I visited a start-up that writes exercise software for people relearning to use an arm and hand after a stroke or injury. It needs an upper limb trainer: a table unit whose handle the patient moves through the air while a laptop follows it, and a floor-standing support that relieves the forearm. The first sets go straight to clinics, and changes will follow from what patients do with them. 60 sets a year; a middle-priced product.

**Table unit**
- One handle for squeezing, lifting a coin, and turning a jar lid, doorknob, key and bar, all read by the laptop. Each turn: at least 80 degrees both ways, then back to the middle.
- Handle usable 600 to 1000 mm from the unit's turning axis, 200 to 500 mm above the height of the table top, through 160 degrees in front of the table's edge.
- Let go, it stays put. Moving it takes no more than 10 N.
- Patients lean on it: 100 N on the grip.
- Fits tables 750 mm high with tops of 18 to 40 mm, without drilling.
- Runs on 5 V and 1 W from the laptop's USB. Patient protection to IEC 60601-1.
- No wires hanging along the arm; wiped down between patients.

**Support**
- Relieves up to 40 N of the arm's weight, adjustable down to 10 N.
- Forearm 800 to 1350 mm above the floor, seated or standing.
- Stands on the 5 degree slope of IEC 60601-1 with 40 N on it, wherever the arm goes.
- One therapist moves it through an 850 mm doorway.

The whole set should weigh no more than 22 kg.

The maker builds medical and laboratory apparatus in small batches. There is no money for moulds, and two fitters assemble everything by hand.

# The design

**What the brief asks of the arm**

1. **Worst push.** With the arm stretched out at its forward stop, the handle is 625 sin 70° + 590 sin 73° + 160 sin 70° = 1.30 m out from the shoulder. Leaning on it with 100 N gives 130 N·m if the elbow doesn't fold. This safe case sizes tubes, stops, bearings and clamp.

2. **No motors.** Lifting a 1 kg handle at 0.5 m/s takes 5 W, and the laptop gives 1 W. The patient therefore supplies all movement, springs carry the weight, and the supply feeds only sensors and their electronics: 5 V × 0.18 A = 0.9 W.

**Reaching out from the table without a weight behind the arm**

3. **Up and over.** An arm that slides flat on the table needs no balancing, but can't work 200 to 500 mm above it. I choose a turning base, an upper tube 625 mm long between axes, and a forearm of 590 mm that hangs from the elbow. A wrist and a roll axis let the handle stay upright. Over the required field, with the stem level, the shoulder leans from 8° back to 42° forward and the elbow opens from 43° to 98°. The stops are at 20° back, 70° forward, 17° and 177°.

4. **Shoulder balance.** The weight asks for about 14 N·m × sin(lean). A counterweight 0.2 m behind the axis would weigh 14 / (9.81 × 0.2) = 7 kg, a third of the allowance. Two spiral springs of 120 g each give 12 N·m per radian together. The largest error is 1.5 N·m, at 70°. A wave spring presses two acetal washers with 220 N, whose 2.2 N·m of friction holds that alone; what the elbow adds is counted in the check below.

5. **Elbow balance.** A gas spring in the forearm tube pushes on a crankpin: 750 N × 11 mm = 8.25 N·m, close to the forearm's and handle's weight. A steel link inside the upper tube keeps the crankshaft plumb at every lean. Without it, the shoulder's load would change with the elbow, and no fixed spring could match it. A friction ring of acetal has to hold the remainder.

6. **Tubes and joints.** Both tubes are 25 × 1.5 mm. Near the shoulder the push gives 123 N·m / 614 mm³ = 200 MPa, too near the yield of 6061 (about 275 MPa), so they are 7075-T6. They are bonded into milled knuckles, and pins fix their angle. Elbow tubes lie 42 mm apart, so that they fold past each other. The base's two 6005 bearings sit 40 mm apart and see 130 / 0.040 = 3.3 kN, about half their static rating.

7. **Shoulder stop.** A rubber-sleeved rod between the shoulder posts ends the travel both ways. At the forward stop its lever is only 25 mm, so it takes 5.2 kN. An 11 mm rod would reach about 750 MPa, too near the 900 MPa at which heat-treated 42CrMo4 yields. The rod is therefore 14 mm thick, for 750 × (11/14)³ = 364 MPa. The drum round it measures 94 mm, and the shoulder axis lies 143 mm above the table top, so that the drum clears the deck.

8. **Clamp.** Two M10 screws grip the table 48 mm inside its edge. They take 100 N × 1.25 m / 0.048 m = 2.6 kN, which bends the 100 × 6.35 mm bracket to 207 MPa. It is S355 steel. It also bears on the table's edge through rubber, against twisting.

**Six hand tasks in one handle**

9. **One spine.** An aluminium spine carries everything. The lid with the coin is on top, the doorknob with the key opposite the stem, the bar below. The grip is a 58 mm silicone sleeve over an air bladder with a pressure sensor. Each turning task has one torsion spring whose crossed legs wind it tighter either way, so a single spring returns it from both sides. Stops are at 90°.

10. **Sensing and leads.** Magnets on the shafts face Hall sensors, which touch nothing and so don't wear. Roll, key and knob magnets lie 15 mm apart to limit cross-reading. Leads run through the hollow spindle, tubes and stem. The main board isolates the arm from the laptop: its converter and data isolator are each bought with two means of patient protection at 250 V, and 8 mm between the board's two sides stays free of copper. The board stands 10 mm above the steel base plate, which touches the arm's metal. Pins that reach 2 mm below the board leave 8 mm of air; on 6 mm spacers they would leave 4 mm, where 5 mm is needed.

**Floating a forearm**

11. **Links, not a sling.** A sling on a 600 mm cord pulls back with 40 × tan 30° = 23 N when the arm is 300 mm off plumb. Two parallelogram links of 280 mm keep every swivel upright, so the arm isn't drawn sideways. The 40 N load asks for 40 × 0.28 = 11.2 N·m at each link, plus the weight beyond it. Paired extension springs supply this, and a draw screw under each link's cover sets them. Oil dampers slow an empty link.

12. **Column.** The springs lift most evenly within 250 mm of level, which is 500 mm in all; the brief asks for 550 mm. The column therefore slides 300 mm in steps of 25 mm. A 60 N gas spring floats the moving 5.8 kg.

13. **Foot.** The cradle can stand 0.62 m outside the line between the feet, where 40 N tips with 25 N·m. This calls for a front beam 760 mm wide, 680 mm ahead of the column. Two wheels at the back roll it when tilted.

**Making 60 sets**

- Shells, covers, knobs and seats: PA12, powder printed, most of them painted for wiping. No moulds, and changes cost only a new file. Snap arms and spring seats are printed in.
- Knuckles, posts, spine, heads: milled aluminium. Shafts, hub, stem: turned, with the hub's and roll housing's bearings each seated in one bore.
- Link channels and cradle: aluminium sheet, laser-cut and bent.
- Foot and column: steel box tube and plate, welded and powder coated.
- Bought: bearings, bushes, gas, spiral and lift springs, dampers, magnets, clamp screws, wheels, fasteners.

**Assembly and service**

1. Weld and coat base, foot and column. Fit main board and base shell.
2. Build elbow, link, upper tube and shoulder on the bench; bolt them to the turning base, and that to the plate.
3. Lower the turret shell over the arm before the forearm goes on.
4. Insert push rod and gas spring, then bond the forearm tube over them. Add the wrist and the finished handle.
5. Bolt up the column, then links and cradle. Set springs and friction, and zero the sensors.

The harness along the arm is three plugged leads, which can be renewed singly. Joint caps and covers snap off with a blade.

**Check against the brief**

- Handle field: met; the base turns 180° against 160°, and the lean and elbow angles above lie within their stops.
- Hand tasks: met for travel, 90° each way against 80°. Whether each spring beats its bushes' friction near the middle has to be worked out and tried.
- Stays put: missed by estimate. At the elbow 1.5 N·m remains against 1.5 N·m of friction, and the friction ring passes it on to the shoulder, where 1.5 + 1.5 = 3 N·m can stand against 2.2 N·m. Gas spring and crank throw must be matched to the weighed forearm and handle until at most 0.5 N·m remains; the shoulder then has 2 against 2.2 N·m, to be checked at its forward stop. Nothing brakes the turning base, which drifts on a table out of level: it needs a friction ring too. The wrist's spring and friction must be checked against the weighed handle.
- 10 N to move: to be tested. With the elbow so matched, the shoulder alone takes up to (2 + 2.2) N·m / 0.625 m = 6.7 N. Reaching out turns the elbow too, whose friction can bring this to (4.2 + 1.5) N·m / 0.625 m = 9.1 N or more, so it may pass 10 N; a closer balance must then let the friction be set lower.
- 100 N on the grip: to be tested on a whole arm; the clamp bracket has the least margin worked out here, with 207 MPa against 355 MPa at yield. The table can tip first: at 450 mm deep, with legs 20 mm inside its edges, it must weigh 100 × 1.27 / (9.81 × 0.205) = 63 kg to stay down, and more to balance the arm's own weight, so lighter ones need ballast at the back.
- Table tops: met, 15 to 50 mm against 18 to 40 mm, no drilling.
- Supply: to be tested. The estimate of 0.9 W leaves little to spare.
- IEC 60601-1 protection: to be tested. The main board's parts and gaps are chosen for two means of patient protection at mains voltage, but the barrier as a whole isn't proven: leakage current and dielectric strength must be measured on a finished board.
- Wires: met, only the USB lead shows. Wiping: the paint must be tested with the clinics' disinfectant, and bearings are shielded, not sealed, so no wet washing. The support's foam cushion and fabric strap need wipeable covers.
- Forearm height: met, 686 to 1486 mm against 800 to 1350 mm.
- Relief: missed over part of the travel. Estimates give 33 to 42 N at the highest setting and 3 to 15 N at the lowest. The lift springs' rates and anchor points must be worked out anew.
- Slope: missed until ballast in the front beam adds margin, as I expect little to spare without it. Its weight has to be worked out for every reach.
- Doorway: met, 760 mm against 850 mm with the links pointing forward. One therapist's pull to tilt it has to be worked out with the ballast.
- Mass: missed, about 25 kg by estimate. The long foot that keeps the support upright costs it, and ballast adds more. Would the buyer accept this, as the two units are moved apart?
- Price: not costed; parts and hours must be added up before release.

Other weak spots: the gap between the link channels closes from 21 to 9 mm and can pinch a finger, so side skirts must cover it at every angle. Their outline has to be worked out, as they must pass the link pins and the neck at every lift and swing. Replacing the forearm's gas spring means breaking a bonded joint; a screwed clamp must replace it.

**To be done next**

1. Work out the elbow's spring and crank, the lift springs, ballast, link skirts and the other changes named above, then draw them; the model that follows has none of these changes yet.
2. Hold its release until foot and links are safe, and isolation and a whole arm have passed their tests.
3. Settle relief and elbow on a trial set, and mass with the buyer.

design.py (build123d, millimetres) builds the pieces and their assembly, and ends with product, the parts list, where each made piece names the folder of its shop programs. Part 1 of 5:

FILE: design.py
"""Upper limb trainer: a sensed, spring-balanced table arm with a six-function handle, and its floor-standing arm support."""

import math
from functools import cache

from build123d import *


# ---------------------------------------------------------------- Axes and pose
TABLE_H, TABLE_T, TABLE_DEPTH, TABLE_W = 750, 36, 450, 840
SHOULDER_Z, UPPER_L, FORE_L, STEM_L = 143, 625, 590, 160
TUBE_OFFSET = 21  # of each tube from the seam of elbow and wrist
SWIVEL, LEAN, ELBOW_OPEN, WRIST_OPEN, ROLL = 17.5, 9.3, 23, 90, -86
SWIVEL_LIMIT, LEAN_LIMITS, OPEN_LIMITS, ROLL_LIMIT, INPUT_LIMIT = 90, (-20, 70), (17, 177), 100, 90
SUPPORT_AT, SUPPORT_TURN = (1331, 15), 183
NECK_SWING, INNER_DROP, MIDDLE_SWING, OUTER_DROP, CRADLE_SWING = -35, 19.5, 71, 42.5, -94
SWING_LIMIT, DROP_LIMIT, CRADLE_LIMIT, HEIGHT_LIMITS = 120, 45, 100, (-250, 50)

# ---------------------------------------------------------------- Standard parts
PITCH = {2.5: 0.45, 3: 0.5, 4: 0.7, 5: 0.8, 6: 1, 8: 1.25, 10: 1.5}
CLEARANCE = {2.5: 2.7, 3: 3.4, 4: 4.5, 5: 5.5, 6: 6.6, 8: 9}
CAP_HEAD = {3: 5.5, 4: 7, 5: 8.5, 6: 10, 8: 13}  # ISO 4762
BUTTON_HEAD = {4: (7.6, 2.2), 5: (9.5, 2.75), 6: (10.5, 3.3)}  # ISO 7380
PAN_HEAD = {2.5: (5, 2.1), 3: (5.6, 2.4)}  # ISO 7045
SUNK_HEAD = 2.24  # ISO 10642, times the thread
BEARINGS = {6005: (25, 47, 12, 32), 6905: (25, 42, 9, 30.3), 6000: (10, 26, 8, 15.1), 6901: (12, 24, 6, 15.8), 6801: (12, 21, 5, 14.9)}  # bore, outside, width, inner ring
DISC_OD, DISC_ID = 20, 10.2  # DIN 2093
PACKS = [(0.8, 1.22), (0.5, 0.95), (0.8, 1.22)]  # thickness and pressed height of the discs: elbow 290 N for 1.5 N m, wrist 160 N for 0.8 N m, roll 290 N on two faces for 1.2 N m
NUT_D, NUT_PITCH, NUT_OD, NUT_T, PACK_RING_T = 10, 0.75, 14, 2.5, (1.5, 1, 1.52)
CLIP_GROOVE_D, CLIP_GROOVE_W, CLIP_T, CLIP_ROOM = 9.6, 1.1, 1, 17.5  # DIN 471, 10 x 1
MAGNET_D, MAGNET_T, SENSOR_GAP = 6, 2.5, 2.7  # from a magnet to its angle board, which leaves 1 to the chip
EDGE, SLIP, PRESS, PRINT_PLAY = 0.5, 0.02, 0.01, 0.3  # lead-in; play of a shaft in a bearing; grip of a bearing seat; play of a printed seat
PIN_GRIP, SHAFT_GRIP = 0.03, 0.015  # off the reamer for a dowel; on a shaft that is pressed in

# ---------------------------------------------------------------- Base, heights from the table top
BASE_D, BASE_WALL = 168, 3
RING_Z, BAND_Z, BAND_H = 12, 104, 5
TURRET_Z = BAND_Z + BAND_H + 0.6
PAD_T, PLATE_T, PLATE_D = 2, 6.35, 154
PLATE_TOP = PAD_T + PLATE_T
TABLE_EDGE, CLAMP_W, CLAMP_GAP, CLAMP_BEND, CLAMP_JAW, CLAMP_SCREW_Y, EDGE_PAD_H = 48, 100, 62, 11, 20, 32, 34  # for table tops of 15 to 50
CLAMP_X = TABLE_EDGE + PAD_T
BOSS_D, BOSS_H, THRUST_PAD_D, THRUST_PAD_H = 22, 14, 40, 10
SHELL_SCREW_R, SHELL_SCREW_ANGLES, SHELL_BOSS_D, SHELL_BOSS_Z = 71, (60, 120, 240, 300), 11, (10.5, 24)
HUB_D, HUB_FLANGE_D, HUB_FLANGE_Z, HUB_TOP, HUB_SCREW_R = 58, 84, PLATE_TOP + 9, 81.5, 35
SWIVEL_BEARING_Z = (18, 58)
SPINDLE_Z, SPINDLE_PITCH, SPINDLE_BORE, SPINDLE_FLANGE_D, SPINDLE_FLANGE_Z, SPINDLE_SCREW_R = 10, 1.5, 16, 60, 82, 23
STOP_PLATE_BORE, STOP_PLATE_HALF, HUB_DOG_Z = 33, 58, 73.5
SWIVEL_MAGNET, SWIVEL_MAGNET_Z, SWIVEL_SENSOR_X, SENSOR_WINDOW, STANDOFF_H = (42, 31.1, 8), 40.5, 26.5, 14, 25  # the chip lies level with the ring's middle, in 45 to 140 mT
SWIVEL_BOARD_X, SWIVEL_BOARD_W, SWIVEL_TONGUE, SWIVEL_PLUG = (30.5, 46), 34, (23, 9), (42, -5)
BOARD_T, ANGLE_BOARD, ANGLE_HOLES, SPACER_H = 1.6, (18, 55), 49, 3
MAIN_R, MAIN_SPAN, MAIN_SPACER_H = (44, 80), 48, 10  # leaves 8 of air between the USB socket's pins and the base plate
MAIN_SCREWS = [(-56, 41), (-56, -41), (-68, 16), (-68, -16)]
MAIN_PLUGS, CLIP_AT, LEAD_CLIP_T = [(49, 1), (56.5, 1), (50, -1)], (-15, 55), 2.4  # harness, shoulder and swivel at a radius on an end of the board
ANGLE_PLUGS = [(-8.5, 9), (8.5, 9)]  # four poles, and three for the lead through the forearm
MAIN_TOP = PLATE_TOP + MAIN_SPACER_H + BOARD_T
USB_X, USB_W, USB_H, USB_L = -80.4, 12, 11, 16  # USB type B socket
USB_Z = MAIN_TOP + USB_H / 2

# ---------------------------------------------------------------- Turret and shoulder
DRUM_R, DRUM_WALL, DRUM_GAP, CHEEK_Y, TRIM_W = 47, 2.5, 1.5, 48, 3
VALLEY_Z, CHEEK_SLOPE, RIM_ROUND = 141, 46, 6
SOCKET_D, SOCKET_TOP = 33, 77
TUBE_D, TUBE_WALL, TUBE_SEAT = 25, 1.5, 25.15
COLLAR_Z, COLLAR_H, COLLAR_D, COLLAR_BLOCK_H, COLLAR_BLOCK_D, COLLAR_FLATS = 221, 42, 31, 29, 42, 37
DECK_Z, DECK_T, DECK_SPIGOT = 88, 6.35, 24
DECK_TOP = DECK_Z + DECK_T
PILLAR_AT, LEAD_GROOVE, LEAD_ANGLE = (62, 24), (5, 2.5), -75
POST_Y, POST_T, POST_R, POST_SCREWS, SHOULDER_SPACER_H = 50.5, 9.5, 21, (4, 30), 8
KNUCKLE_W, KNUCKLE_HALF, KNUCKLE_TOP, KNUCKLE_HUB_D, SHOULDER_BOSS_TOP = 56, 16, 37, 49, 75
CRANK_R, CRANK_ANGLE, CRANK_D = 32, 235, 8
TIE_R, TIE_D, BUFFER_D, BUFFER_BORE, BUFFER_L = 35, 14, 17, 13.6, 52
TIE_ANGLE = LEAN_LIMITS[1] + math.degrees(math.asin((KNUCKLE_HALF + BUFFER_D / 2) / TIE_R))
DRUM_SCREWS, DRUM_TAB_T, LEAD_CHANNEL, LEAD_HOLE = [(-9, 32), (9, 32)], 3, 18, (10, 12)
WASHER_T, SPACER_FLANGE_T, SPACER_D, WAVE_SPRING = 2, 2, 30, (31, 25.6, 4)  # its 220 N on two washers hold the shoulder with 2.2 N m
SHOULDER_SPIRAL, SHOULDER_TURNS, KEYWAY_ANGLE, KEYWAY, TANG_W = (17.5, 2), 3, 200, (2.4, 3.5), 13.5  # slack when upright; the pair gives 12 N m a radian either way, for a weight of 14 N m x sin(lean)
AXLE_SCREW_R = 7.5

# ---------------------------------------------------------------- Balance of the forearm
# A link in the upper tube keeps the elbow's crankshaft plumb at every lean, and a gas spring in the forearm pushes on its crankpin.
# The lift so follows the sine of the forearm's angle from plumb, as its weight does, and the link leads it past the shoulder into the turret
LEVER_R, LEVER_PIN_D, LINK_EYE_R, LINK_SECTION, LINK_SLOT_W, LINK_BUSH = 8.2, 6, 6, (4.4, 4.76), 6.4, (8, 6.04, 6)
LEVER_ANGLE, SLOT_TURN, SLOT_BEYOND = -90 - sum(LEAN_LIMITS) / 2, 30, 1.5  # from plumb: square to the tube at half lean
CONDUIT, CONDUIT_X, CONDUIT_END, GUIDE_L, GUIDE_END, GUIDES = (8, 6), 6.6, 36, 10, 56, 4
THROW, THROW_ANGLE, CRANKPIN_D, CRANKPIN_W, WEB_D, COLLAR_STEP = 11, -4, 14, 6.8, 38, (29, 0.5)
ROD_L, ROD_SECTION, ROD_EYE_R, SADDLE_R = 90, (4, 6.35), 5.5, 9.5
CROSSHEAD_X, CROSSHEAD_D, LEAD_FLAT = (-9, 18), 21.7, 8.9
GAS_D, GAS_ROD_D, GAS_STUD, ELBOW_GAS_L, ELBOW_ROD_L = 18, 8, (6, 8), 80, 60
PLUG_X, PLUG_D, PLUG_SCREW, ROD_SEAT = (204, 236), 21.8, (10, 16), 6  # a long driver turns the screw toward the elbow, which preloads the gas spring by 15

# ---------------------------------------------------------------- Elbow and wrist, heights from the seam
COVER_D, COVER_L, COVER_WALL, COVER_SOCKET, STEM_SOCKET, CAP_D, SOCKET_ROOT_D = 60, 46, 2, 63, 77, 45, 35.5
CAP_Z, CAP_T, CAP_OPENING, CAP_RECESS, CATCH_Z, PRY_NOTCH = 43.3, 2, 41, (30, 0.8), 41.8, (4, 1.5)
KEYHOLE_R, KEYHOLE_SNAP, KEYHOLE_LEDGE = 19.2, 0.8, 8
FRICTION_T, FRICTION_ID, LIP_Z = 2, 43, -0.5
JOINT_D, BODY_D, CHAMBER_D, CHAMBER_Z, LUG_Z, FLANGE_Z, JOINT_TOP, EAR_TOP, EAR_W = 55.2, 48, 38, 6, 6, 9, 36.5, 37.5, 6
SOCKET_BOSS_D, SOCKET_BOSS_X, TUBE_END, TUBE_PIN_R, TUBE_PIN_D = 29.6, (23.4, 61.5), 24, 27.5, 3  # each tube is bonded over one and a half diameters
WAY_X, WAY_SECTION, WINDOW_AT, WINDOW_D, GROMMET, GROMMET_Y = 14, (24.6, 13), (19.5, 15.5), 7, (6.9, 6, 3), 12.5
ELBOW_BEARING_Z, JOINT_BEARING_Z, JOINT_SHAFT_TIP, CRANKSHAFT_TIP = (2, 27.5), (7.5, 23), EAR_TOP - SENSOR_GAP, 43
THRUST_D, THRUST_T = 14.5, 2
DOG_HALF, DOG_GAP, DOG_PLAY, DOG_CORNER = 30, 8, 0.2, 1.7
ARBOR_D, ARBOR_SLOT, ARBOR_HEAD, ARBOR_SCREW_R, TANG_R, TANG_NOTCH, TANG_ANGLE = 18, (3.2, 2.7), (30, 3), 11.5, 21, 3.2, 45
OPEN_MIDDLE, OPEN_LIMIT = sum(OPEN_LIMITS) / 2, (OPEN_LIMITS[1] - OPEN_LIMITS[0]) / 2
WRIST_SPIRAL, WRIST_TURNS = (11.5, 1), 5  # wound up by a third of a turn with the wrist square, it carries the level handle with 0.9 to 1.7 N m

# ---------------------------------------------------------------- Handle: Z to the lid, X from the stem to the doorknob
HANDLE_D, HANDLE_BORE, SLEEVE_BORE = 58, 53, 51.8
GRIP_Z, BODY_END, END_CAP_D, END_CAP_H = (-140, -35), -193, 68, 7
LID_Z, LID_D, LID_RIBS = (47, 68), 61, 28
BAR_Z, BAR_BOSS_Y, BAR_COLLAR_D, BAR_COLLAR_W, BALL_Y, BALL_D = -170, 40, 27, 7, 161, 33
KNOB_X, KNOB_D, KNOB_L = 50, 46, 35
COIN_D, COIN_LIFT, COIN_PROUD, KEY_W = 24, 10, 4.5, 24
SPINE_X, SPINE_T, SPINE_TOP, RAIL_X, WINDOW_X, SPINE_HOLE = 18, 18, 33, 16, 12, 12.5
SPINE_WINDOWS = [(-13, 13), (-80, -38), (-128, -88)]
FLANGE_T, FLANGE_SCREW_Z, SEAT_SCREW_X, SHELL_SCREW_Y = 4, 20, 13, 20
HANDLE_BOARD_W, HANDLE_BOARD_Z, HANDLE_BOARD_SCREWS = 30, (-160.5, 39), [(-10, -32), (10, -32), (0, -84), (0, -134)]
HANDLE_BOARD_HEAD = (35.6, -10)  # its width above a height
HANDLE_PLUG = (0, -56)
RING_T, ROLL_MAGNET_X, KEY_MAGNET_X, KNOB_MAGNET_X, LID_MAGNET_Z = 3, -17.5, -2.5, 12.5, 18  # 15 apart, so that a sensor gets at most 8 % from another magnet
HANDLE_BOARD_Y = -SPINE_T / 2 - SPACER_H
ROLL_FRICTION_T, ROLL_DOG_R, ROLL_DOG_HALF, ROLL_BEARING_Z = 2, (6.3, 10.8), 35, (13, 50)
ROLL_L = STEM_L - SPINE_X - STEM_SOCKET - ROLL_FRICTION_T
ROLL_DOG_FLOOR = ROLL_L - 5
INPUT_D, INPUT_SEAT, INPUT_NOSE, INPUT_FLAT, BUSH_FLANGE = 10, 12, 8, 4.3, 18
INPUT_PLAY = 0.07  # off the shafts that run in plain bushes; their anodising takes 0.025 of it
LID_SEAT_Z, LID_FLANGE_Z, SEAT_D = 49, (42, 46.5), 31.4
CENTRING_H, CENTRING_POST_R, CENTRING_FINGER_R = 8, (9.5, 12), (12.5, 15.4)
CENTRING_WIRE, CENTRING_R, CENTRING_PITCH, CENTRING_LEG, CENTRING_ANGLE, CENTRING_PRELOAD = 1, 6.4, 1.25, 12.5, 30, 25
CENTRING_WRAP = 5 * 360 - 2 * CENTRING_ANGLE
POST_HALF, FINGER_HALF = (math.degrees(math.acos((CENTRING_R + CENTRING_WIRE / 2) / r[0])) - CENTRING_ANGLE for r in (CENTRING_POST_R, CENTRING_FINGER_R))
LID_WEB_Z = (LID_SEAT_Z + CENTRING_H, 63)
KNOB_WEB_Z, KEY_SHAFT_D, KEY_SEAT_X, KEY_SCALE = (CENTRING_H, 16), 5, 9.5, 0.7  # the key has a smaller spring of its own on the spine
COIN_BORES, COIN_BORE_TOP, COIN_HEAD_Z = (6.2, 3.1), 58, (32, 35)
COIN_SPRING = dict(wire=0.5, outer=5.6, active_coils=16, free_length=27)
CORE_R, BLADDER_Z, HOSE_D, HOSE_Y, HOSE_Z, STUB_Z = (20.6, 22.6), (-131, -44), 4, 19.5, -150, -124
BAR_SEAT_Y, BAR_SHAFT_L, CAM_SCREW_Y, BULKHEAD_T, BULKHEAD_SCREW_X = 20, 140, 2, 5, 11.5

# ---------------------------------------------------------------- Support: X forward from the column, heights from the floor
FOOT_H, FOOT_INSET, FOOT_BACK = 14, 22, 15
BEAM_W, BEAM_H, BEAM_R, BEAM_L, BEAM_WALL, NOSE_L, BEAM_NOSE_H, NOSE_T = 60, 40, 4, 556, 2, 46, 14, 1.9
BEAM_Z, REAR_BEAM_X = FOOT_H + BOSS_H, -48
FRONT_BEAM_X, FRONT_BEAM_L, FRONT_BEAM_WALL = 680, 760, 3
FOOT_DECK_X, FOOT_DECK_W, FOOT_DECK_T, PLATE_AT, PLATE_SIZE, RATING_T = (-84, FRONT_BEAM_X + 30), 130, 9.53, -58, (30, 100), 0.61
DECK_WAIST_X, DECK_WAIST_W = (200, 260), 50
WHEEL_D, WHEEL_W, WHEEL_AT, LUG_T = 64, 24, (-116, 208, 35), 9.53
COLUMN_Z = BEAM_Z + BEAM_H + FOOT_DECK_T
OUTER_SECTION, INNER_SECTION, COLUMN_WALL, COLUMN_R = (50, 70), (43, 63), 1.5, 4
OUTER_TOP, INNER_TOP, CAP_SECTION, CAP_H, CAP_CHAMFER = 695, 1105, (58, 78), 16, 1.5
INNER_FOOT, LINER_H, PLUG_T, PLUG_LIFT, COLUMN_SCREWS = 470, 40, 7.94, 4, (10.5, 20)
LOCK_Z, LOCK_STEP, LOCK_BLOCK, PLUNGER_Y, STOP_SCREW_Y, STOP_SLOT_W = 638, 25, (18, 48, 26), -12, 12, 6.4
SPIGOT_H, CAP_SCREW_Y, CAP_SCREW_DROP, CAP_POCKET, CAP_POCKET_TOP = 30, 15, 17, ((-10, 16), 50), 4
COLUMN_GAS_L, COLUMN_ROD_L, COLUMN_GAS_Z, STRUT_D, STRUT_SEAT = 340, 330, 355, 10, 6  # it floats the 60 N of inner column and links
NECK_X, PIN_Z, NECK_PLATE_T = 55, 1224, 6.35
NECK_H, BARREL_D, BARREL_H, FORK_GAP, HEAD_H, HEAD_W, HEAD_REACH, HEAD_BACK = 44, 34, 55, 56, 72, 40, 52, 10
FORK_WEB_X = (BARREL_D / 2 - HEAD_W / 2 * math.cos(math.radians(SWING_LIMIT))) / math.sin(math.radians(SWING_LIMIT))
SWIVEL_BEARING_GAP = FORK_GAP - 2 * THRUST_T - 2 * BEARINGS[6000][2]
LINK_L, PIN_GAP, PIN_D, PIN_SEAT = 280, 40, 8, 10
CHANNEL_W, CHANNEL_T, CHANNEL_BEND, CHANNEL_BACK, UPPER_EDGE, LOWER_EDGE = 47, 2.28, 2.5, 23, -10, 9
BUMPER, BUMPER_AT, LEG_Y = (10, 8), (55, 13.5), (8.2, 18.8)  # they end a link's travel with 9 left between the channels' edges
ROOF_START, LOWER_WEB, COVER_X, COVER_EDGE, COVER_T, KEY_WINDOW = 14, (14, 258), (14, 84), 2, 1.4, (18, 44)
VENT_PITCH, SIDE_VENTS, SLIDER_SLOT, SIDE_HOLE = 15, 16, (105, 195), (93, 5)
INNER_ROOF, OUTER_ROOF = (268, 105, VENT_PITCH, (7, 2)), (250, 92, 13, (8, 3))  # an upper channel's end, first vent, pitch and two rows of vents
GUIDE_AT, HOOK_Z, HOOK_D, ANCHOR_AT, DRAW_SCREW_Z = (58, 1), -2.5, 6, (255, -9), 15.8
ABUTMENT_X, ABUTMENT_SCREW_AT, KNOB_AT, HEAD_POCKET = (46, 64, 76), (55, 9), (70, 11), (49, 54.4)
INNER_SPRING, OUTER_SPRING = dict(wire=2.5, outer=18), dict(wire=2.25, outer=18)  # coned ends with closed swivel eyes, which can't leave their pins
SLIDER_X, DRAW_SCREW_L, LIFT_SPRING_Y = (75, 79), 100, 11.5  # set to float 40 N as drawn; for 10 N the sliders stand at 110 (inner) and 129 (outer)
DAMPER_AT, DAMPER_D, DAMPER_ROD_D, DAMPER_L, DAMPER_EYE, DAMPER_SLOT = (150, -10), 15, 6, 85, (12, 6, 16), 6.6  # it lets an empty link rise at 0.4 m/s, and drags 2.5 N at 0.1 m/s
BRAKE_X = 15
END_REACH, END_D, END_T, END_BLOCK_X, END_SCREW_AT = 62, 68, 4.76, 22, (14, 11)
BRACKET_T, BRACKET_BEND, BRACKET_X, BRACKET_TOP_D, CUP_FLANGE_D, CUP_SPIGOT_D, CUP_SCREW_R = 3.04, 4, 36, 54, 48, 30, 20.5
CRADLE_PIN_R, CRADLE_SLOT_W, ARM_SCREW_AT = 28.5, 4.4, (10, 2)
ARM_T, ARM_BEND, ARM_END, ARM_SLOT = 4.76, 6, 160, (60, 148)
CRADLE_X, CRADLE_L, CRADLE_T, CRADLE_FLAT, CRADLE_R, CRADLE_ANGLE, CRADLE_LIP = 115, 130, 1.9, 30, 34, 80, 12
CUSHION_T, STRAP_W, STRAP_T, STRAP_Y, STUD_X = 5, 38, 1.5, -41, 8

X, Y, Z, BACK, NEAR, DOWN = (1, 0, 0), (0, 1, 0), (0, 0, 1), (-1, 0, 0), (0, -1, 0), (0, 0, -1)
CUT = Mode.SUBTRACT
ON_FLOOR = (Align.CENTER, Align.CENTER, Align.MIN)


# ================================================================ Features
def polar(r, angle):
    return r * math.cos(math.radians(angle)), r * math.sin(math.radians(angle))


def aim(at, z, x=None):
    """The place whose origin is at, and whose own Z and X point along z and x."""
    return Plane(at, x_dir=x, z_dir=z).location


ALONG_X, ALONG_Y = aim((0, 0, 0), X, Y), aim((0, 0, 0), Y, Z)


def disc(d, z0, z1, at=Location(), mode=Mode.ADD):
    with Locations(at * Pos(0, 0, min(z0, z1))):
        Cylinder(d / 2, abs(z1 - z0), align=ON_FLOOR, mode=mode)


def block(xs, ys, zs, mode=Mode.ADD):
    with Locations(tuple(sum(span) / 2 for span in (xs, ys, zs))):
        Box(*(abs(b - a) for a, b in (xs, ys, zs)), mode=mode)


def prism(sketch, z0, z1, at=Location(), mode=Mode.ADD):
    extrude(at * Pos(0, 0, z0) * sketch, amount=z1 - z0, dir=Plane(at).z_dir, mode=mode)


def across(width):
    return -width / 2, width / 2


def sector(r0, r1, start, end):
    with BuildSketch(mode=Mode.PRIVATE) as piece:
        with BuildLine():
            inner, outer = CenterArc((0, 0), r0, start, end - start), CenterArc((0, 0), r1, start, end - start)
            Line(inner @ 0, outer @ 0)
            Line(inner @ 1, outer @ 1)
        make_face()
    return piece.sketch


def dog(r0, r1, middle, half, corner, inner_corner=0):
    """A sector with round outer corners: a stop dog, or the recess that it swings in."""
    with BuildSketch(mode=Mode.PRIVATE) as piece:
        add(sector(r0, r1, middle - half, middle + half))
        fillet(piece.vertices().sort_by_distance((0, 0, 0))[2:], corner)
        if inner_corner:
            fillet(piece.vertices().sort_by_distance((0, 0, 0))[:2], inner_corner)
    return piece.sketch


def stop_slot(r, width, pin, middle, limit):
    """The arc slot whose ends stop a pin at limit degrees to each side of middle."""
    half = limit - math.degrees((width - pin) / 2 / r)
    with BuildSketch(mode=Mode.PRIVATE) as slot:
        add(sector(r - width / 2, r + width / 2, middle - half, middle + half))
        with Locations(polar(r, middle - half), polar(r, middle + half)):
            Circle(width / 2)
    return slot.sketch


def bent(corners, thickness, radius):
    """The section of a sheet whose middle runs through corners, bent to an inner radius."""
    with BuildSketch(mode=Mode.PRIVATE) as section:
        with BuildLine():
            FilletPolyline(*corners, radius=radius + thickness / 2)
        trace(line_width=thickness)
    return section.sketch


def elbowed(start, end):
    """The corners of an angle that runs upright from start, then level to end."""
    return [start, (start[0], end[1]), end]


def turned(start, outside, inside=(), edge=EDGE):
    """Revolves steps (diameter, up to height) about Z from the height start, with a lead-in at each outer corner."""
    def wall(steps):
        heights = [start, *(z for _, z in steps)]
        return [(d / 2, z) for (d, _), span in zip(steps, zip(heights, heights[1:])) for z in span]
    corners = [Vector(p) for p in wall(outside) + wall(inside or [(0, outside[-1][1])])[::-1]]
    points = []
    for before, corner, after in zip(corners[-1:] + corners, corners, corners[1:] + corners[:1]):
        back, on = before - corner, after - corner
        size = min(edge, back.length / 4, on.length / 4)
        breaks = corner.X > 0 and on.cross(back).Z > 0 and size > 0.19
        points += [corner + back.normalized() * size, corner + on.normalized() * size] if breaks else [corner]
    with BuildSketch(Plane.XZ, mode=Mode.PRIVATE) as section:
        Polygon(*points, align=None)
    revolve(section.sketch, Axis.Z)


def plain(at, along, d, depth):
    return dict(at=at, along=along, d=d, depth=depth)


def sunk(at, along, m, depth):
    return dict(plain(at, along, CLEARANCE[m], depth), countersink=SUNK_HEAD * m)


def reamed(at, along, d, depth):
    return dict(plain(at, along, round(d - 0.2, 1), depth + 1), ream=d, countersink=d + 0.6)


def tapped(at, along, m, depth, pitch=None):
    """A thread of that depth, drilled two pitches deeper."""
    pitch = pitch or PITCH[m]
    return dict(plain(at, along, round(m - pitch + 0.01, 1), depth + 2 * pitch), tap=m, tap_depth=depth, pitch=pitch)


def drill(holes):
    for hole in holes:
        at, d = aim(hole["at"], hole["along"]), hole["d"]
        disc(d, 0, hole["depth"], at, CUT)
        with Locations(at * Pos(0, 0, hole["depth"])):
            Cone(d / 2, 0, 0.3 * d, align=ON_FLOOR, mode=CUT)
        if "tap" in hole:
            disc(hole["tap"], 0, hole["tap_depth"], at, CUT)
        if "ream" in hole:
            disc(hole["ream"], 0, hole["depth"] - 0.5, at, CUT)
        if "countersink" in hole:
            with Locations(at):
                Cone(hole["countersink"] / 2, 0, hole["countersink"] / 2, align=ON_FLOOR, mode=CUT)


def sleeve(outside, bore, length, edge=EDGE):
    with BuildPart() as ring:
        turned(0, [(outside, length)], [(bore, length)], edge)
    return ring.part


# ================================================================ Bought parts
@cache
def make_screw(kind, m, length):
    with BuildPart() as screw:
        disc(m, -length, 0)
        if kind == "cap":
            disc(CAP_HEAD[m], 0, m)
        elif kind == "sunk":
            with Locations((0, 0, (1 - SUNK_HEAD) * m / 2)):
                Cone(m / 2, SUNK_HEAD * m / 2, (SUNK_HEAD - 1) * m / 2, align=ON_FLOOR)
        elif kind != "set":
            d, height = (BUTTON_HEAD if kind == "button" else PAN_HEAD)[m]
            disc(d, 0, height)
            fillet(screw.edges().sort_by(Axis.Z)[-1], 0.8 * height if kind == "button" else 0.5 * height)
        top = screw.part.bounding_box().max.Z
        with BuildSketch(Plane.XY.offset(top)):
            RegularPolygon((0.4 if kind == "cap" else 0.27) * m, 6, major_radius=False)
        extrude(amount=-0.45 * m, mode=CUT)
    return screw.part


@cache
def make_soft_screw(m, length):
    """A set screw whose nylon tip doesn't mark what it presses on."""
    with BuildPart() as screw:
        add(make_screw("set", m, length - 1))
        disc(m / 2, -length, 1 - length)
    return screw.part


@cache
def make_standoff():
    with BuildPart() as standoff:
        with BuildSketch():
            RegularPolygon(2.75, 6, major_radius=False)
        extrude(amount=STANDOFF_H)
        disc(3, -6, 0)
        disc(3, STANDOFF_H - 7, STANDOFF_H, mode=CUT)
    return standoff.part


def make_lead_clip():
    """The leads run along Y, 9.5 beside its screw."""
    with BuildPart() as clip:
        with BuildSketch(Plane.XZ):
            with Locations((-9.5, 2.7)):
                Circle(2.7)
            Polygon((-9.5, 0), (5, 0), (5, LEAD_CLIP_T), (-9.5, LEAD_CLIP_T), align=None)
            with Locations((-9.5, 2.7)):
                Circle(1.5, mode=CUT)
        extrude(amount=5, both=True)
        disc(4.4, 0, 3, mode=CUT)
    return clip.part


@cache
def make_bumper():
    d, height = BUMPER
    with BuildPart() as bumper:
        Cone(0.42 * d, d / 2, height, align=ON_FLOOR)
        disc(4, height, height + 10)
    return bumper.part


@cache
def make_gas_tube(length):
    """Its stud points down from the origin."""
    with BuildPart() as tube:
        turned(-GAS_STUD[1], [(GAS_STUD[0], 0), (GAS_D, length)], edge=1)
        disc(GAS_ROD_D + 0.1, 6, length, mode=CUT)
    return tube.part


def make_gas_rod(length):
    """Its stud points down from the origin."""
    with BuildPart() as rod:
        turned(-GAS_STUD[1], [(GAS_STUD[0], 0), (GAS_ROD_D, length)])
    return rod.part


def make_plug_screw():
    """A slotted reducing bush."""
    d, length = PLUG_SCREW
    with BuildPart() as bush:
        turned(0, [(d, length)], [(GAS_STUD[0], length)], edge=0.3)
        block(across(d), across(1.2), (length - 2, length), CUT)
    return bush.part


def damper_eye():
    """A flat eye for a pin along Y, whose neck runs up Z."""
    d, thickness, reach = DAMPER_EYE
    disc(d, *across(thickness), ALONG_Y)
    block(across(8), across(thickness), (0, reach))
    disc(HOOK_D + 0.1, *across(thickness), ALONG_Y, CUT)


@cache
def make_damper_tube():
    start = DAMPER_EYE[2]
    with BuildPart() as tube:
        turned(start, [(DAMPER_D, start + DAMPER_L)], edge=1)
        disc(DAMPER_ROD_D + 0.1, start + 6, start + DAMPER_L, mode=CUT)
        damper_eye()
    return tube.part


@cache
def make_damper_rod():
    with BuildPart() as rod:
        disc(DAMPER_ROD_D, DAMPER_EYE[2], DAMPER_EYE[2] + DAMPER_L)
        damper_eye()
    return rod.part


@cache
def make_hex_nut(m, flats, height):
    with BuildPart() as nut:
        with BuildSketch():
            RegularPolygon(flats / 2, 6, major_radius=False)
            Circle(m / 2, mode=CUT)
        extrude(amount=height)
    return nut.part


@cache
def make_lock_nut(m, flats, height, top):
    with BuildPart() as nut:
        add(make_hex_nut(m, flats, height))
        turned(height, [(0.9 * flats, top)], [(m, top)])
    return nut.part


def make_wing_screw():
    """Its nylon tip ends at the origin."""
    seat = 13
    with BuildPart() as screw:
        turned(0, [(3.5, 1), (6, seat)], edge=0)
        with Locations((0, 0, seat)):
            Cone(6.5, 5.5, 8, align=ON_FLOOR)
        with BuildSketch(Plane.YZ):
            with Locations((11, seat + 11.5)):
                Circle(5.5)
            Polygon((5, seat + 1.5), (14, seat + 7), (7, seat + 12), (4, seat + 7.5), align=None)
            mirror(about=Plane.YZ)
        extrude(amount=1.6, both=True)
    return screw.part


@cache
def make_slotted_nut(d, face, outside, height):
    with BuildPart() as nut:
        with BuildSketch(Plane.XZ):
            Polygon((d / 2, 0), (face / 2, 0), (outside / 2, (outside - face) / 3), (outside / 2, height), (d / 2, height), align=None)
        revolve(axis=Axis.Z)
        with Locations((0, 0, height)), PolarLocations(outside / 2, 4):
            Box((outside - d) / 3, outside / 9, height, mode=CUT)
    return nut.part


@cache
def make_ring(outside, bore, length):
    """A washer, spacer, ring magnet or bearing ring."""
    return sleeve(outside, bore, length, edge=0)


@cache
def make_pin(d, length):
    """A dowel or a disc magnet."""
    with BuildPart() as pin:
        turned(0, [(d, length)], edge=min(0.1 * d, 0.1 * length))
    return pin.part


@cache
def make_insert(m, length):
    with BuildPart() as insert:
        turned(-length, [(m + 1, 0)], [(m, 0)], edge=0)
    return insert.part


def make_bearing_inner(number):
    bore, _, width, ring = BEARINGS[number]
    return make_ring(ring, bore, width)


def make_bearing_outer(number):
    _, outside, width, ring = BEARINGS[number]
    return make_ring(outside, ring + 0.2, width)


@cache
def make_bush(bore, length, flange):
    with BuildPart() as bush:
        turned(1 - length, [(bore + 2, 0), (flange, 1)], [(bore, 1)], edge=0.25)
    return bush.part


@cache
def make_disc_spring(thickness, height):
    with BuildPart() as spring:
        with BuildSketch(Plane.XZ):
            Polygon((DISC_OD / 2, 0), (DISC_OD / 2, thickness), (DISC_ID / 2, height), (DISC_ID / 2, height - thickness), align=None)
        revolve(axis=Axis.Z)
    return spring.part


def make_circlip():
    r = CLIP_GROOVE_D / 2
    with BuildPart() as clip:
        with BuildSketch():
            with Locations((0, 0.35)):
                Circle(r + 1.45)
            with Locations((0, -r)):
                Rectangle(8.4, 6.6)
            Circle(r + 3.3, mode=Mode.INTERSECT)
            Circle(r, mode=CUT)
            Rectangle(2.4, 2 * r, align=(Align.CENTER, Align.MAX), mode=CUT)
            with Locations((-2.7, -6), (2.7, -6)):
                Circle(0.75, mode=CUT)
        extrude(amount=CLIP_T)
    return clip.part


def make_table():
    with BuildPart() as table:
        block((TABLE_EDGE - TABLE_DEPTH, TABLE_EDGE), across(TABLE_W), (TABLE_H - TABLE_T, TABLE_H))
        with Locations((TABLE_EDGE - TABLE_DEPTH / 2, 0)), GridLocations(TABLE_DEPTH - 80, TABLE_W - 80, 2, 2):
            Box(40, 40, TABLE_H - TABLE_T, align=ON_FLOOR)
    return table.part


@cache
def make_clamp_screw():
    """Star knob 50 with an M10 x 70 stud; the origin is the stud's thrust point."""
    with BuildPart() as screw:
        turned(-87, [(18, -70), (10, -7.5), (7.2, -3), (8, 0)], edge=0)
        with BuildSketch(Plane.XY.offset(-87)) as star:
            Circle(25)
            with PolarLocations(28, 7):
                Circle(7.5, mode=CUT)
            fillet(star.vertices(), 3)
        extrude(amount=-15)
    return screw.part


@cache
def make_thrust_pad():
    with BuildPart() as pad:
        turned(-THRUST_PAD_H, [(20, -5), (THRUST_PAD_D, 0)], edge=1)
        disc(8.1, -7.1, -4, mode=CUT)
        disc(7.3, -THRUST_PAD_H, -4, mode=CUT)
    return pad.part


def make_usb_socket():
    with BuildPart() as socket:
        block((0, USB_L), across(USB_W), across(USB_H))
        block((0, 9), across(7.96), across(7.26), CUT)
    return socket.part


@cache
def make_usb_plug(shell_w, shell_h, grip_w, grip_h):
    """The shell points along X from the front of the moulded grip."""
    with BuildPart() as plug:
        block((-22, 0), across(grip_w), across(grip_h))
        fillet(plug.edges().filter_by(Axis.X), 2)
        block((0, 12), across(shell_w), across(shell_h))
        with Locations(ALONG_X * Pos(0, 0, -34)):
            Cone(2.6, grip_h / 2 - 0.5, 12, align=ON_FLOOR)
    return plug.part


@cache
def make_levelling_foot():
    with BuildPart() as foot:
        turned(-FOOT_H, [(30, -9), (21, -7), (10, 30)], edge=1)
        with BuildSketch():
            RegularPolygon(8.5, 6, major_radius=False)
        extrude(amount=-7)
    return foot.part


@cache
def make_wheel():
    with BuildPart() as wheel:
        turned(0, [(WHEEL_D, WHEEL_W)], [(8.1, WHEEL_W)], edge=0)
        fillet(wheel.edges().filter_by(GeomType.CIRCLE).group_by(SortBy.RADIUS)[-1], 8)
    return wheel.part


@cache
def make_shoulder_screw():
    with BuildPart() as screw:
        turned(-11, [(6, 0), (8, 25), (13, 30.5)], edge=0.3)
        with BuildSketch(Plane.XY.offset(30.5)):
            RegularPolygon(2, 6, major_radius=False)
        extrude(amount=-3.3, mode=CUT)
    return screw.part


def make_plunger_body():
    with BuildPart() as body:
        disc(12, -20, 0)
        with BuildSketch():
            RegularPolygon(7, 6, major_radius=False)
        extrude(amount=7)
        disc(6.06, -20, 7, mode=CUT)
    return body.part


def make_plunger_pin():
    with BuildPart() as pin:
        turned(-26, [(5.97, 7.3), (15, 19), (25, 31.3)], edge=0.5)
    return pin.part


@cache
def make_cover_knob():
    with BuildPart() as knob:
        turned(-10, [(4, 0), (8, 7), (16, 18)], edge=0)
        fillet(knob.edges().filter_by(GeomType.CIRCLE).group_by(SortBy.RADIUS)[-1], 3.5)
    return knob.part


def spiral(thickness, first, last, start, end, tang):
    """The section of a strip wound from the radius first at the angle start to last at end; its inner tang reaches in to the radius tang."""
    steps = round(abs(end - start) / 15)
    path = [(first + (last - first) * k / steps, start + (end - start) * k / steps) for k in range(steps + 1)]
    with BuildSketch(mode=Mode.PRIVATE) as strip:
        with BuildLine():
            inner, outer = (Spline(*(polar(r + side * thickness / 2, a) for r, a in path)) for side in (-1, 1))
            Line(inner @ 0, outer @ 0)
            Line(inner @ 1, outer @ 1)
        make_face()
        with Locations(Rot(0, 0, start) * Pos(tang, 0)):
            Rectangle(first + thickness / 4 - tang, thickness, align=(Align.MIN, Align.CENTER))
    return strip.sketch


def make_wrist_spring():
    """Seen as the shaft knuckle is. One tang lies in the shaft's slot, the other in the bearing knuckle's notch; it closes the joint."""
    width, thickness = WRIST_SPIRAL
    first, last, notch = (ARBOR_D + thickness) / 2 + 0.1, (CHAMBER_D - thickness) / 2 - 0.2, WRIST_OPEN - TANG_ANGLE
    with BuildPart() as spring:
        with BuildSketch():
            add(spiral(thickness, first, last, 0, notch + 360 * WRIST_TURNS, ARBOR_D / 2 - ARBOR_SLOT[1] + 0.2))
            with Locations(Rot(0, 0, notch) * Pos(TANG_R, 0)):
                Rectangle(TANG_R - last + thickness / 4, thickness, align=(Align.MAX, Align.CENTER))
        extrude(amount=width / 2, both=True)
    return spring.part


@cache
def make_shoulder_spring():
    """Seen as the posts are. Its tang lies in a keyway on the axis, and its eye rides on the crank rod."""
    width, thickness = SHOULDER_SPIRAL
    eye, bore = 450 - CRANK_ANGLE - LEAN, CRANK_D / 2 + 0.1
    with BuildPart() as spring:
        with BuildSketch():
            add(spiral(thickness, (SPACER_D + thickness) / 2 + 0.2, CRANK_R - bore - thickness / 2 - 0.05, KEYWAY_ANGLE, eye - 360 * SHOULDER_TURNS, KEYWAY_FLOOR + 0.3))
            with Locations(polar(CRANK_R, eye)):
                Circle(bore + thickness)
                Circle(bore, mode=CUT)
        extrude(amount=width / 2, both=True)
        for side in (-1, 1):
            disc(SPACER_D + 0.2, side * TANG_W / 2, side * width, mode=CUT)
    return spring.part


def make_bladder():
    """Its elbow stub points down inside it."""
    with BuildPart() as bladder:
        turned(BLADDER_Z[0], [(SLEEVE_BORE, BLADDER_Z[1])], [(2 * CORE_R[1] - 1, BLADDER_Z[1])], edge=0.8)
        block(across(HOSE_D + 1), (HOSE_Y - 2.5, CORE_R[1] + 1), (STUB_Z, STUB_Z + 5))
    return bladder.part


def trough(offset):
    """The corners of the cradle's section, offset inward from its underside."""
    lean = math.radians(CRADLE_ANGLE)
    reach = (CRADLE_R + CRADLE_T - offset) * math.tan(lean / 2)
    x, y = CRADLE_FLAT / 2 + reach, offset
    tip = (x + (reach + CRADLE_LIP) * math.cos(lean), y + (reach + CRADLE_LIP) * math.sin(lean))
    return [(-tip[0], tip[1]), (-x, y), (x, y), tip]


def make_strap():
    with BuildPart() as strap:
        for offset, mode in ((-STRAP_T, Mode.ADD), (0, CUT)):
            with BuildSketch(Plane.XZ):
                with BuildLine():
                    under = FilletPolyline(*trough(offset), radius=CRADLE_R + CRADLE_T - offset)
                    TangentArc(under @ 1, under @ 0, tangent=under % 1)
                make_face()
            extrude(amount=STRAP_W / 2, both=True, mode=mode)
    return strap.part


# ================================================================ Base
SHELL_SCREWS = [polar(SHELL_SCREW_R, a) for a in SHELL_SCREW_ANGLES]
HUB_SCREWS = [polar(HUB_SCREW_R, a) for a in range(45, 360, 90)]
SPINDLE_SCREWS = [polar(SPINDLE_SCREW_R, a) for a in range(45, 360, 90)]
STANDOFFS = [(36, 13.5), (36, -13.5)]
BASE_PLATE_HOLES = ([sunk((*p, 0), Z, 4, PLATE_T + 1) for p in SHELL_SCREWS] + [sunk((*p, 0), Z, 6, PLATE_T + 1) for p in HUB_SCREWS]
                    + [tapped((*p, PLATE_T), DOWN, 3, PLATE_T + 1.5) for p in MAIN_SCREWS] + [tapped((*CLIP_AT, PLATE_T), DOWN, 4, PLATE_T + 2)])


def make_base_plate():
    with BuildPart() as plate:
        with BuildSketch():
            Circle(PLATE_D / 2)
            Circle(10, mode=CUT)
            with Locations((0, 28)):  # the harness leaves under the hub
                SlotCenterToCenter(56, 10, rotation=90, mode=CUT)
        extrude(amount=PLATE_T)
        drill(BASE_PLATE_HOLES)
    return plate.part


def make_table_pad():
    with BuildPart() as pad:
        with BuildSketch():
            Circle(PLATE_D / 2 - 1)
            with Locations((TABLE_EDGE - 2, 0)):
                Rectangle(PLATE_D, PLATE_D, align=(Align.MIN, Align.CENTER), mode=CUT)
            with Locations(*SHELL_SCREWS):
                Circle(7, mode=CUT)
        extrude(amount=PAD_T)
    return pad.part


def make_edge_pad():
    """The clamp bracket bears on the table's edge through it, so that a side push can't twist the base."""
    with BuildPart() as pad:
        with BuildSketch():
            RectangleRounded(CLAMP_W - 2, EDGE_PAD_H, 3)
        extrude(amount=PAD_T)
    return pad.part


CLAMP_SECTION = elbowed((CLAMP_X + PLATE_T / 2, PAD_T), (-CLAMP_JAW, -CLAMP_GAP - PLATE_T / 2))


def make_clamp_bracket():
    with BuildPart() as bracket:
        prism(bent(CLAMP_SECTION, PLATE_T, CLAMP_BEND), *across(CLAMP_W), Plane.XZ.location)
        with BuildSketch():
            with Locations((-CLAMP_JAW, 0)):
                RectangleRounded(2 * CLAMP_W, CLAMP_W, 16, align=(Align.MIN, Align.CENTER))
            with Locations((-CLAMP_JAW, 0)):
                RectangleRounded(2 * CLAMP_JAW + 20, 32, 15, mode=CUT)
            with Locations(*((0, y) for y in across(2 * CLAMP_SCREW_Y))):
                Circle(5.5, mode=CUT)
            with Locations(*(p for p in HUB_SCREWS if p[0] > 0)):  # a driver reaches the hub screws
                Circle(5, mode=CUT)
        extrude(amount=2 * CLAMP_GAP, both=True, mode=Mode.INTERSECT)
    return bracket.part


WELD_BOSS_HOLES = [tapped((0, 0, 0), Z, 10, BOSS_H + 3.5)]


@cache
def make_weld_boss():
    with BuildPart() as boss:
        turned(0, [(BOSS_D, BOSS_H)])
        drill(WELD_BOSS_HOLES)
    return boss.part


def make_foot_ring():
    with BuildPart() as ring:
        disc(BASE_D, 1, RING_Z)
        fillet(ring.edges().sort_by(Axis.Z)[0], 5)
        disc(PLATE_D + 2 * PRINT_PLAY, 0, PLATE_TOP, mode=CUT)
        disc(PLATE_D - 6, 0, RING_Z, mode=CUT)
        for place in SHELL_SCREWS:
            disc(SHELL_BOSS_D + 4, PLATE_TOP, RING_Z, Pos(place))
            disc(SHELL_BOSS_D + 2 * PRINT_PLAY, SHELL_BOSS_Z[0], RING_Z, Pos(place), CUT)
            disc(CLEARANCE[4], 0, RING_Z, Pos(place), CUT)
    return ring.part


def make_base_shell():
    bore = BASE_D - 2 * BASE_WALL
    with BuildPart() as shell:
        turned(RING_Z, [(BASE_D, BAND_Z)], [(bore, BAND_Z - 3.3), (BASE_D - 3.2, BAND_Z)], edge=0)
        with Locations((0, 0, RING_Z)), Locations(*(Rot(0, 0, a) * Pos(SHELL_SCREW_R, 0) for a in SHELL_SCREW_ANGLES)):
            Box(BASE_D / 2 - 1 - SHELL_SCREW_R, 4, SHELL_BOSS_Z[1] - RING_Z, align=(Align.MIN, Align.CENTER, Align.MIN))
        for place in SHELL_SCREWS:
            disc(SHELL_BOSS_D, *SHELL_BOSS_Z, Pos(place))
            disc(5, SHELL_BOSS_Z[0], SHELL_BOSS_Z[0] + 10, Pos(place), CUT)
        block((-BASE_D, -PLATE_D / 2), across(USB_W + 1), (USB_Z - 6, USB_Z + 6), CUT)  # USB type B, 13 x 12
    return shell.part


def make_upper_ring():
    """Its lip rises inside the turret shell as a dust labyrinth."""
    top = BAND_Z + BAND_H
    with BuildPart() as ring:
        turned(BAND_Z - 3, [(BASE_D - 3.5, BAND_Z), (BASE_D + 1, top), (BASE_D - 4.4, top + 3)], [(BASE_D - 7, top + 3)], edge=0)
        fillet(ring.edges().filter_by(GeomType.CIRCLE).group_by(SortBy.RADIUS)[-1], 0.8)
    return ring.part


SWIVEL_BOARD_Z = HUB_FLANGE_Z + STANDOFF_H
HUB_HOLES = [tapped((*p, PLATE_TOP), Z, 6, 11.5) for p in HUB_SCREWS] + [tapped((*p, PLATE_TOP), Z, 3, 10.5) for p in STANDOFFS]
HUB_WINDOW = plain((HUB_D / 2, 0, SWIVEL_BOARD_Z + BOARD_T), BACK, SENSOR_WINDOW, 10)


def make_hub():
    """What is left of its top rim is the dog that the stop plate meets."""
    _, seat, width, _ = BEARINGS[6005]
    reach = SWIVEL_LIMIT + STOP_PLATE_HALF
    with BuildPart() as hub:
        turned(PLATE_TOP, [(HUB_FLANGE_D, HUB_FLANGE_Z), (HUB_D, HUB_TOP)], [(seat - PRESS, SWIVEL_BEARING_Z[1] + width), (seat - 5, HUB_TOP)])
        prism(sector(1, HUB_D, 180 - reach, 180 + reach), HUB_DOG_Z, HUB_TOP, mode=CUT)
        drill([*HUB_HOLES, HUB_WINDOW])
    return hub.part


def make_hub_ring():
    return sleeve(BEARINGS[6005][1] - 0.1, 42, SWIVEL_BEARING_Z[0] - PLATE_TOP)


DECK_SCREWS, STOP_SCREWS = [p for p in SPINDLE_SCREWS if p[0] > 0], [p for p in SPINDLE_SCREWS if p[0] < 0]
SPINDLE_HOLES = [tapped((*p, DECK_Z), DOWN, 5, 8) for p in DECK_SCREWS] + [plain((*p, DECK_Z), DOWN, 5.1, 7) for p in STOP_SCREWS]
STOP_PLATE_HOLES = [tapped((*p, PLATE_T), DOWN, 5, PLATE_T + 2) for p in STOP_SCREWS]


def make_spindle():
    bore, _, width, ring = BEARINGS[6005]
    with BuildPart() as spindle:
        turned(SPINDLE_Z, [(bore, SWIVEL_BEARING_Z[1] + width), (ring - 1, SPINDLE_FLANGE_Z), (SPINDLE_FLANGE_D, DECK_Z), (DECK_SPIGOT, DECK_Z + 3)], [(SPINDLE_BORE, DECK_Z + 3)])
        drill(SPINDLE_HOLES)
    return spindle.part


def make_stop_plate():
    with BuildPart() as plate:
        prism(sector(STOP_PLATE_BORE / 2, HUB_D / 2, 180 - STOP_PLATE_HALF, 180 + STOP_PLATE_HALF), 0, PLATE_T)
        drill(STOP_PLATE_HOLES)
    return plate.part


def make_spindle_spacer():
    """The ring magnet is bonded against its collar."""
    bore, _, width, ring = BEARINGS[6005]
    with BuildPart() as spacer:
        turned(SWIVEL_BEARING_Z[0] + width, [(ring - 1, SWIVEL_MAGNET_Z - 2), (ring + 3, SWIVEL_MAGNET_Z), (ring - 1, SWIVEL_BEARING_Z[1])], [(bore + 0.1, SWIVEL_BEARING_Z[1])])
    return spacer.part

def make_swivel_board():
    """Its tongue takes the chip through the hub's wall."""
    with BuildPart() as board:
        with BuildSketch():
            with Locations((SWIVEL_BOARD_X[0], 0)):
                Rectangle(SWIVEL_BOARD_X[1] - SWIVEL_BOARD_X[0], SWIVEL_BOARD_W, align=(Align.MIN, Align.CENTER))
            with Locations((SWIVEL_TONGUE[0], 0)):
                Rectangle(SWIVEL_BOARD_X[1] - SWIVEL_TONGUE[0], SWIVEL_TONGUE[1], align=(Align.MIN, Align.CENTER))
            fillet(vertices(), 1.2)
            with Locations(*STANDOFFS):
                Circle(1.6, mode=CUT)
        extrude(amount=BOARD_T)
    return board.part


@cache
def make_angle_board():
    with BuildPart() as board:
        with BuildSketch():
            SlotOverall(ANGLE_BOARD[1], ANGLE_BOARD[0], rotation=90)
            with GridLocations(1, ANGLE_HOLES, 1, 2):
                Circle(CLEARANCE[2.5] / 2, mode=CUT)
        extrude(amount=BOARD_T)
    return board.part


def make_main_board():
    with BuildPart() as board:
        with BuildSketch():
            add(sector(*MAIN_R, 180 - MAIN_SPAN, 180 + MAIN_SPAN))
            fillet(vertices(), 3)
            with Locations(*MAIN_SCREWS):
                Circle(1.6, mode=CUT)
            with Locations((USB_X + 10.3, 0)), GridLocations(1, 12.04, 1, 2):  # the legs of the USB socket's shield
                Circle(1.15, mode=CUT)
        extrude(amount=BOARD_T)
    return board.part


# ================================================================ Turret and shoulder
POST_MIDDLE = POST_Y + POST_T / 2
CRANK_AT = polar(CRANK_R, 90 - CRANK_ANGLE)
TIE_AT = polar(TIE_R, 90 - TIE_ANGLE)
YOKE_DECK_HOLES = ([sunk((*p, DECK_T), DOWN, 5, DECK_T + 1) for p in SPINDLE_SCREWS]
                   + [plain((x, side * POST_MIDDLE, DECK_T), DOWN, CLEARANCE[5], DECK_T + 1) for x in POST_SCREWS for side in (-1, 1)]
                   + [tapped((PILLAR_AT[0], side * PILLAR_AT[1], DECK_T), DOWN, 4, DECK_T + 2) for side in (-1, 1)]
                   + [plain((-PILLAR_AT[0], side * PILLAR_AT[1], DECK_T), DOWN, 5.3, DECK_T + 1) for side in (-1, 1)])


def make_yoke_deck():
    with BuildPart() as deck:
        with BuildSketch():
            Rectangle(2 * PILLAR_AT[0] + 16, 2 * PILLAR_AT[1] + 18)
            with Locations((sum(POST_SCREWS) / 2, 0)):
                Rectangle(46, 2 * POST_MIDDLE + 16)
            fillet(vertices(), 6)
            Circle(DECK_SPIGOT / 2 + 0.15, mode=CUT)
        extrude(amount=DECK_T)
        with Locations(Rot(0, 0, LEAD_ANGLE) * Pos(0, 0, DECK_T)):  # the shoulder sensor's lead runs under drum and post
            Box(BASE_D / 2, LEAD_GROOVE[0], LEAD_GROOVE[1], align=(Align.MIN, Align.CENTER, Align.MAX), mode=CUT)
        drill(YOKE_DECK_HOLES)
    return deck.part


def turret_form(inset):
    """The turret's skin, or with an inset the room inside it: a ridge round the shoulder axis, with a valley for the drum."""
    r, low, edge = DRUM_R - inset, VALLEY_Z - 1 - inset, BASE_D / 2 + 20
    crest = Vector(0, SHOULDER_Z) + polar(r, 90 - CHEEK_SLOPE)
    foot = crest.X + (crest.Y - low) / math.tan(math.radians(CHEEK_SLOPE))
    with BuildPart(mode=Mode.PRIVATE) as form:
        with BuildSketch(Plane.XZ) as ridge:
            with BuildLine():
                ThreePointArc((-crest.X, crest.Y), (0, SHOULDER_Z + r), crest)
                Polyline(crest, (foot, low), (edge, low), (edge, TURRET_Z - inset), (-edge, TURRET_Z - inset), (-edge, low), (-foot, low), (-crest.X, crest.Y))
            make_face()
            fillet(ridge.vertices().filter_by(lambda v: abs(abs(v.X) - foot) < 0.01), 14 + inset)
        extrude(amount=edge, both=True)
        disc(BASE_D - 2 * inset, 0, 2 * SHOULDER_Z, mode=Mode.INTERSECT)
        rim = [e for e in form.edges() if e.center().Z > low - 0.1 and all(math.hypot(*tuple(e @ t)[:2]) > BASE_D / 2 - inset - 0.01 for t in (0, 0.5, 1)) and e.geom_type != GeomType.LINE]
        fillet(rim, RIM_ROUND - inset)
        with BuildSketch(Plane.YZ):
            with Locations((0, VALLEY_Z - inset)):
                RectangleRounded(2 * (CHEEK_Y + inset), 100, 2 + inset, align=(Align.CENTER, Align.MIN))
        extrude(amount=edge, both=True, mode=CUT)
    return form.part


def make_turret_shell():
    with BuildPart() as shell:
        add(turret_form(0))
        add(turret_form(BASE_WALL), mode=CUT)
        disc(BASE_D - 3.2, TURRET_Z, BAND_Z + BAND_H + 3.8, mode=CUT)
        disc(2 * DRUM_R + 2, *across(2 * CHEEK_Y + 2 * TRIM_W), Pos(0, 0, SHOULDER_Z) * ALONG_Y, CUT)
        for y in across(2 * PILLAR_AT[1]):  # pillars on the deck: pegged at the back, screwed at the front
            for x in across(2 * PILLAR_AT[0]):
                disc(12, DECK_TOP, VALLEY_Z - 2, Pos(x, y))
            disc(5, DECK_TOP - 4, DECK_TOP, Pos(-PILLAR_AT[0], y))
            disc(8, DECK_TOP + 4, SHOULDER_Z + 10, Pos(PILLAR_AT[0], y), CUT)
            disc(CLEARANCE[4], DECK_TOP, DECK_TOP + 4, Pos(PILLAR_AT[0], y), CUT)
    return shell.part


@cache
def make_cheek_trim():
    with BuildPart() as trim:
        prism(sector(DRUM_R - BASE_WALL, DRUM_R + 0.4, -4, 184), 0, TRIM_W)
    return trim.part


AXLE_D, AXLE_END, SHOULDER_LEVER = BEARINGS[6905][0] - SLIP, KNUCKLE_W / 2 + WASHER_T + SPACER_FLANGE_T, LEVER_ANGLE - 90
SHOULDER_PIN_AT, SHOULDER_PIN_L = polar(LEVER_R, SHOULDER_LEVER), 70
KEYWAY_FLOOR, KEYWAY_INSET = BEARINGS[6905][0] / 2 - KEYWAY[1], (POST_Y - AXLE_END - TANG_W) / 2 - 0.3
AXLE_SCREWS = [polar(AXLE_SCREW_R, SHOULDER_LEVER + turn) for turn in (-90, 90)]


def post_holes(side):
    """Of the post whose thickness runs along side * Z."""
    foot, outer, inward, through = DECK_TOP - SHOULDER_Z, side * POST_T, (0, 0, -side), POST_T + POST_Y - AXLE_END + 1
    near = [tapped((0, y, outer), inward, 2.5, 7) for y in across(ANGLE_HOLES)]
    far = [plain((*p, outer), inward, CLEARANCE[5], through) for p in AXLE_SCREWS] + [reamed((*SHOULDER_PIN_AT, outer), inward, LEVER_PIN_D - PIN_GRIP, through)]
    return [tapped((x, foot, outer / 2), Y, 5, 11) for x in POST_SCREWS], [*(near if side > 0 else far), plain((*TIE_AT, outer), inward, CLEARANCE[5], POST_T + 1)]


def post_plate(side):
    foot = DECK_TOP - SHOULDER_Z
    with BuildSketch(mode=Mode.PRIVATE) as outline:
        Circle(POST_R)
        SlotCenterPoint((0, 0), (0, ANGLE_HOLES / 2), 10)
        Polygon((-6, foot), (39, foot), (39, -10), polar(POST_R - 1, 45), (-6, 0), align=None)
        fillet(outline.vertices().filter_by(lambda v: foot + 1 < v.Y < ANGLE_HOLES / 2 - 1), 4)
    prism(outline.sketch, *sorted((0, side * POST_T)))


def keyway(start, angle=KEYWAY_ANGLE):
    """For a shoulder spring's tang: it runs up Z from its round end at start."""
    with BuildSketch(mode=Mode.PRIVATE) as groove:
        with Locations((0, start + POST_Y / 2)):
            SlotCenterToCenter(POST_Y, KEYWAY[0], rotation=90)
    prism(groove.sketch, KEYWAY_FLOOR, SPACER_D, Rot(0, 0, angle) * ALONG_X, CUT)


def make_near_post():
    with BuildPart() as post:
        post_plate(1)
        disc(BEARINGS[6905][0] + SLIP, 0, POST_T, mode=CUT)
        disc(WAVE_SPRING[0] + 0.5, 0, WAVE_SPRING[2], mode=CUT)
        for holes in post_holes(1):
            drill(holes)
    return post.part


def make_far_post():
    """The shoulder shaft is screwed and pinned to the end of its boss."""
    with BuildPart() as post:
        post_plate(-1)
        disc(AXLE_D, 0, POST_Y - AXLE_END)
        keyway(KEYWAY_INSET)
        for holes in post_holes(-1):
            drill(holes)
    return post.part


def link_slot(lever, turn, z):
    """Takes away a slice of a shaft on the side of its lever pin, where the link's eye swings."""
    with Locations(Rot(0, 0, lever + turn) * Pos(-SLOT_BEYOND, 0, z)):
        Box(AXLE_D, 2 * AXLE_D, LINK_SLOT_W, align=(Align.MIN, Align.CENTER, Align.CENTER), mode=CUT)


SHOULDER_BEARING_Z = KNUCKLE_W / 2 - EDGE - BEARINGS[6905][2]
SHOULDER_KNUCKLE_HOLES = [reamed((*CRANK_AT, KNUCKLE_W / 2), DOWN, CRANK_D + 0.03, KNUCKLE_W + 1), reamed((0, TUBE_PIN_R, KNUCKLE_W / 2), DOWN, TUBE_PIN_D - PIN_GRIP, KNUCKLE_W / 2 - 10)]
DRUM_HOLES = {side: [tapped((*p, side * KNUCKLE_W / 2), (0, 0, -side), 3, 7) for p in DRUM_SCREWS] for side in (-1, 1)}
LINK_WAY = plain((0, SHOULDER_BOSS_TOP, 0), NEAR, TUBE_D - 2 * TUBE_WALL, SHOULDER_BOSS_TOP - 13)
HARNESS_HOLE = plain((LEAD_HOLE[0], -KNUCKLE_HUB_D / 2, 0), Y, LEAD_HOLE[1], 16)
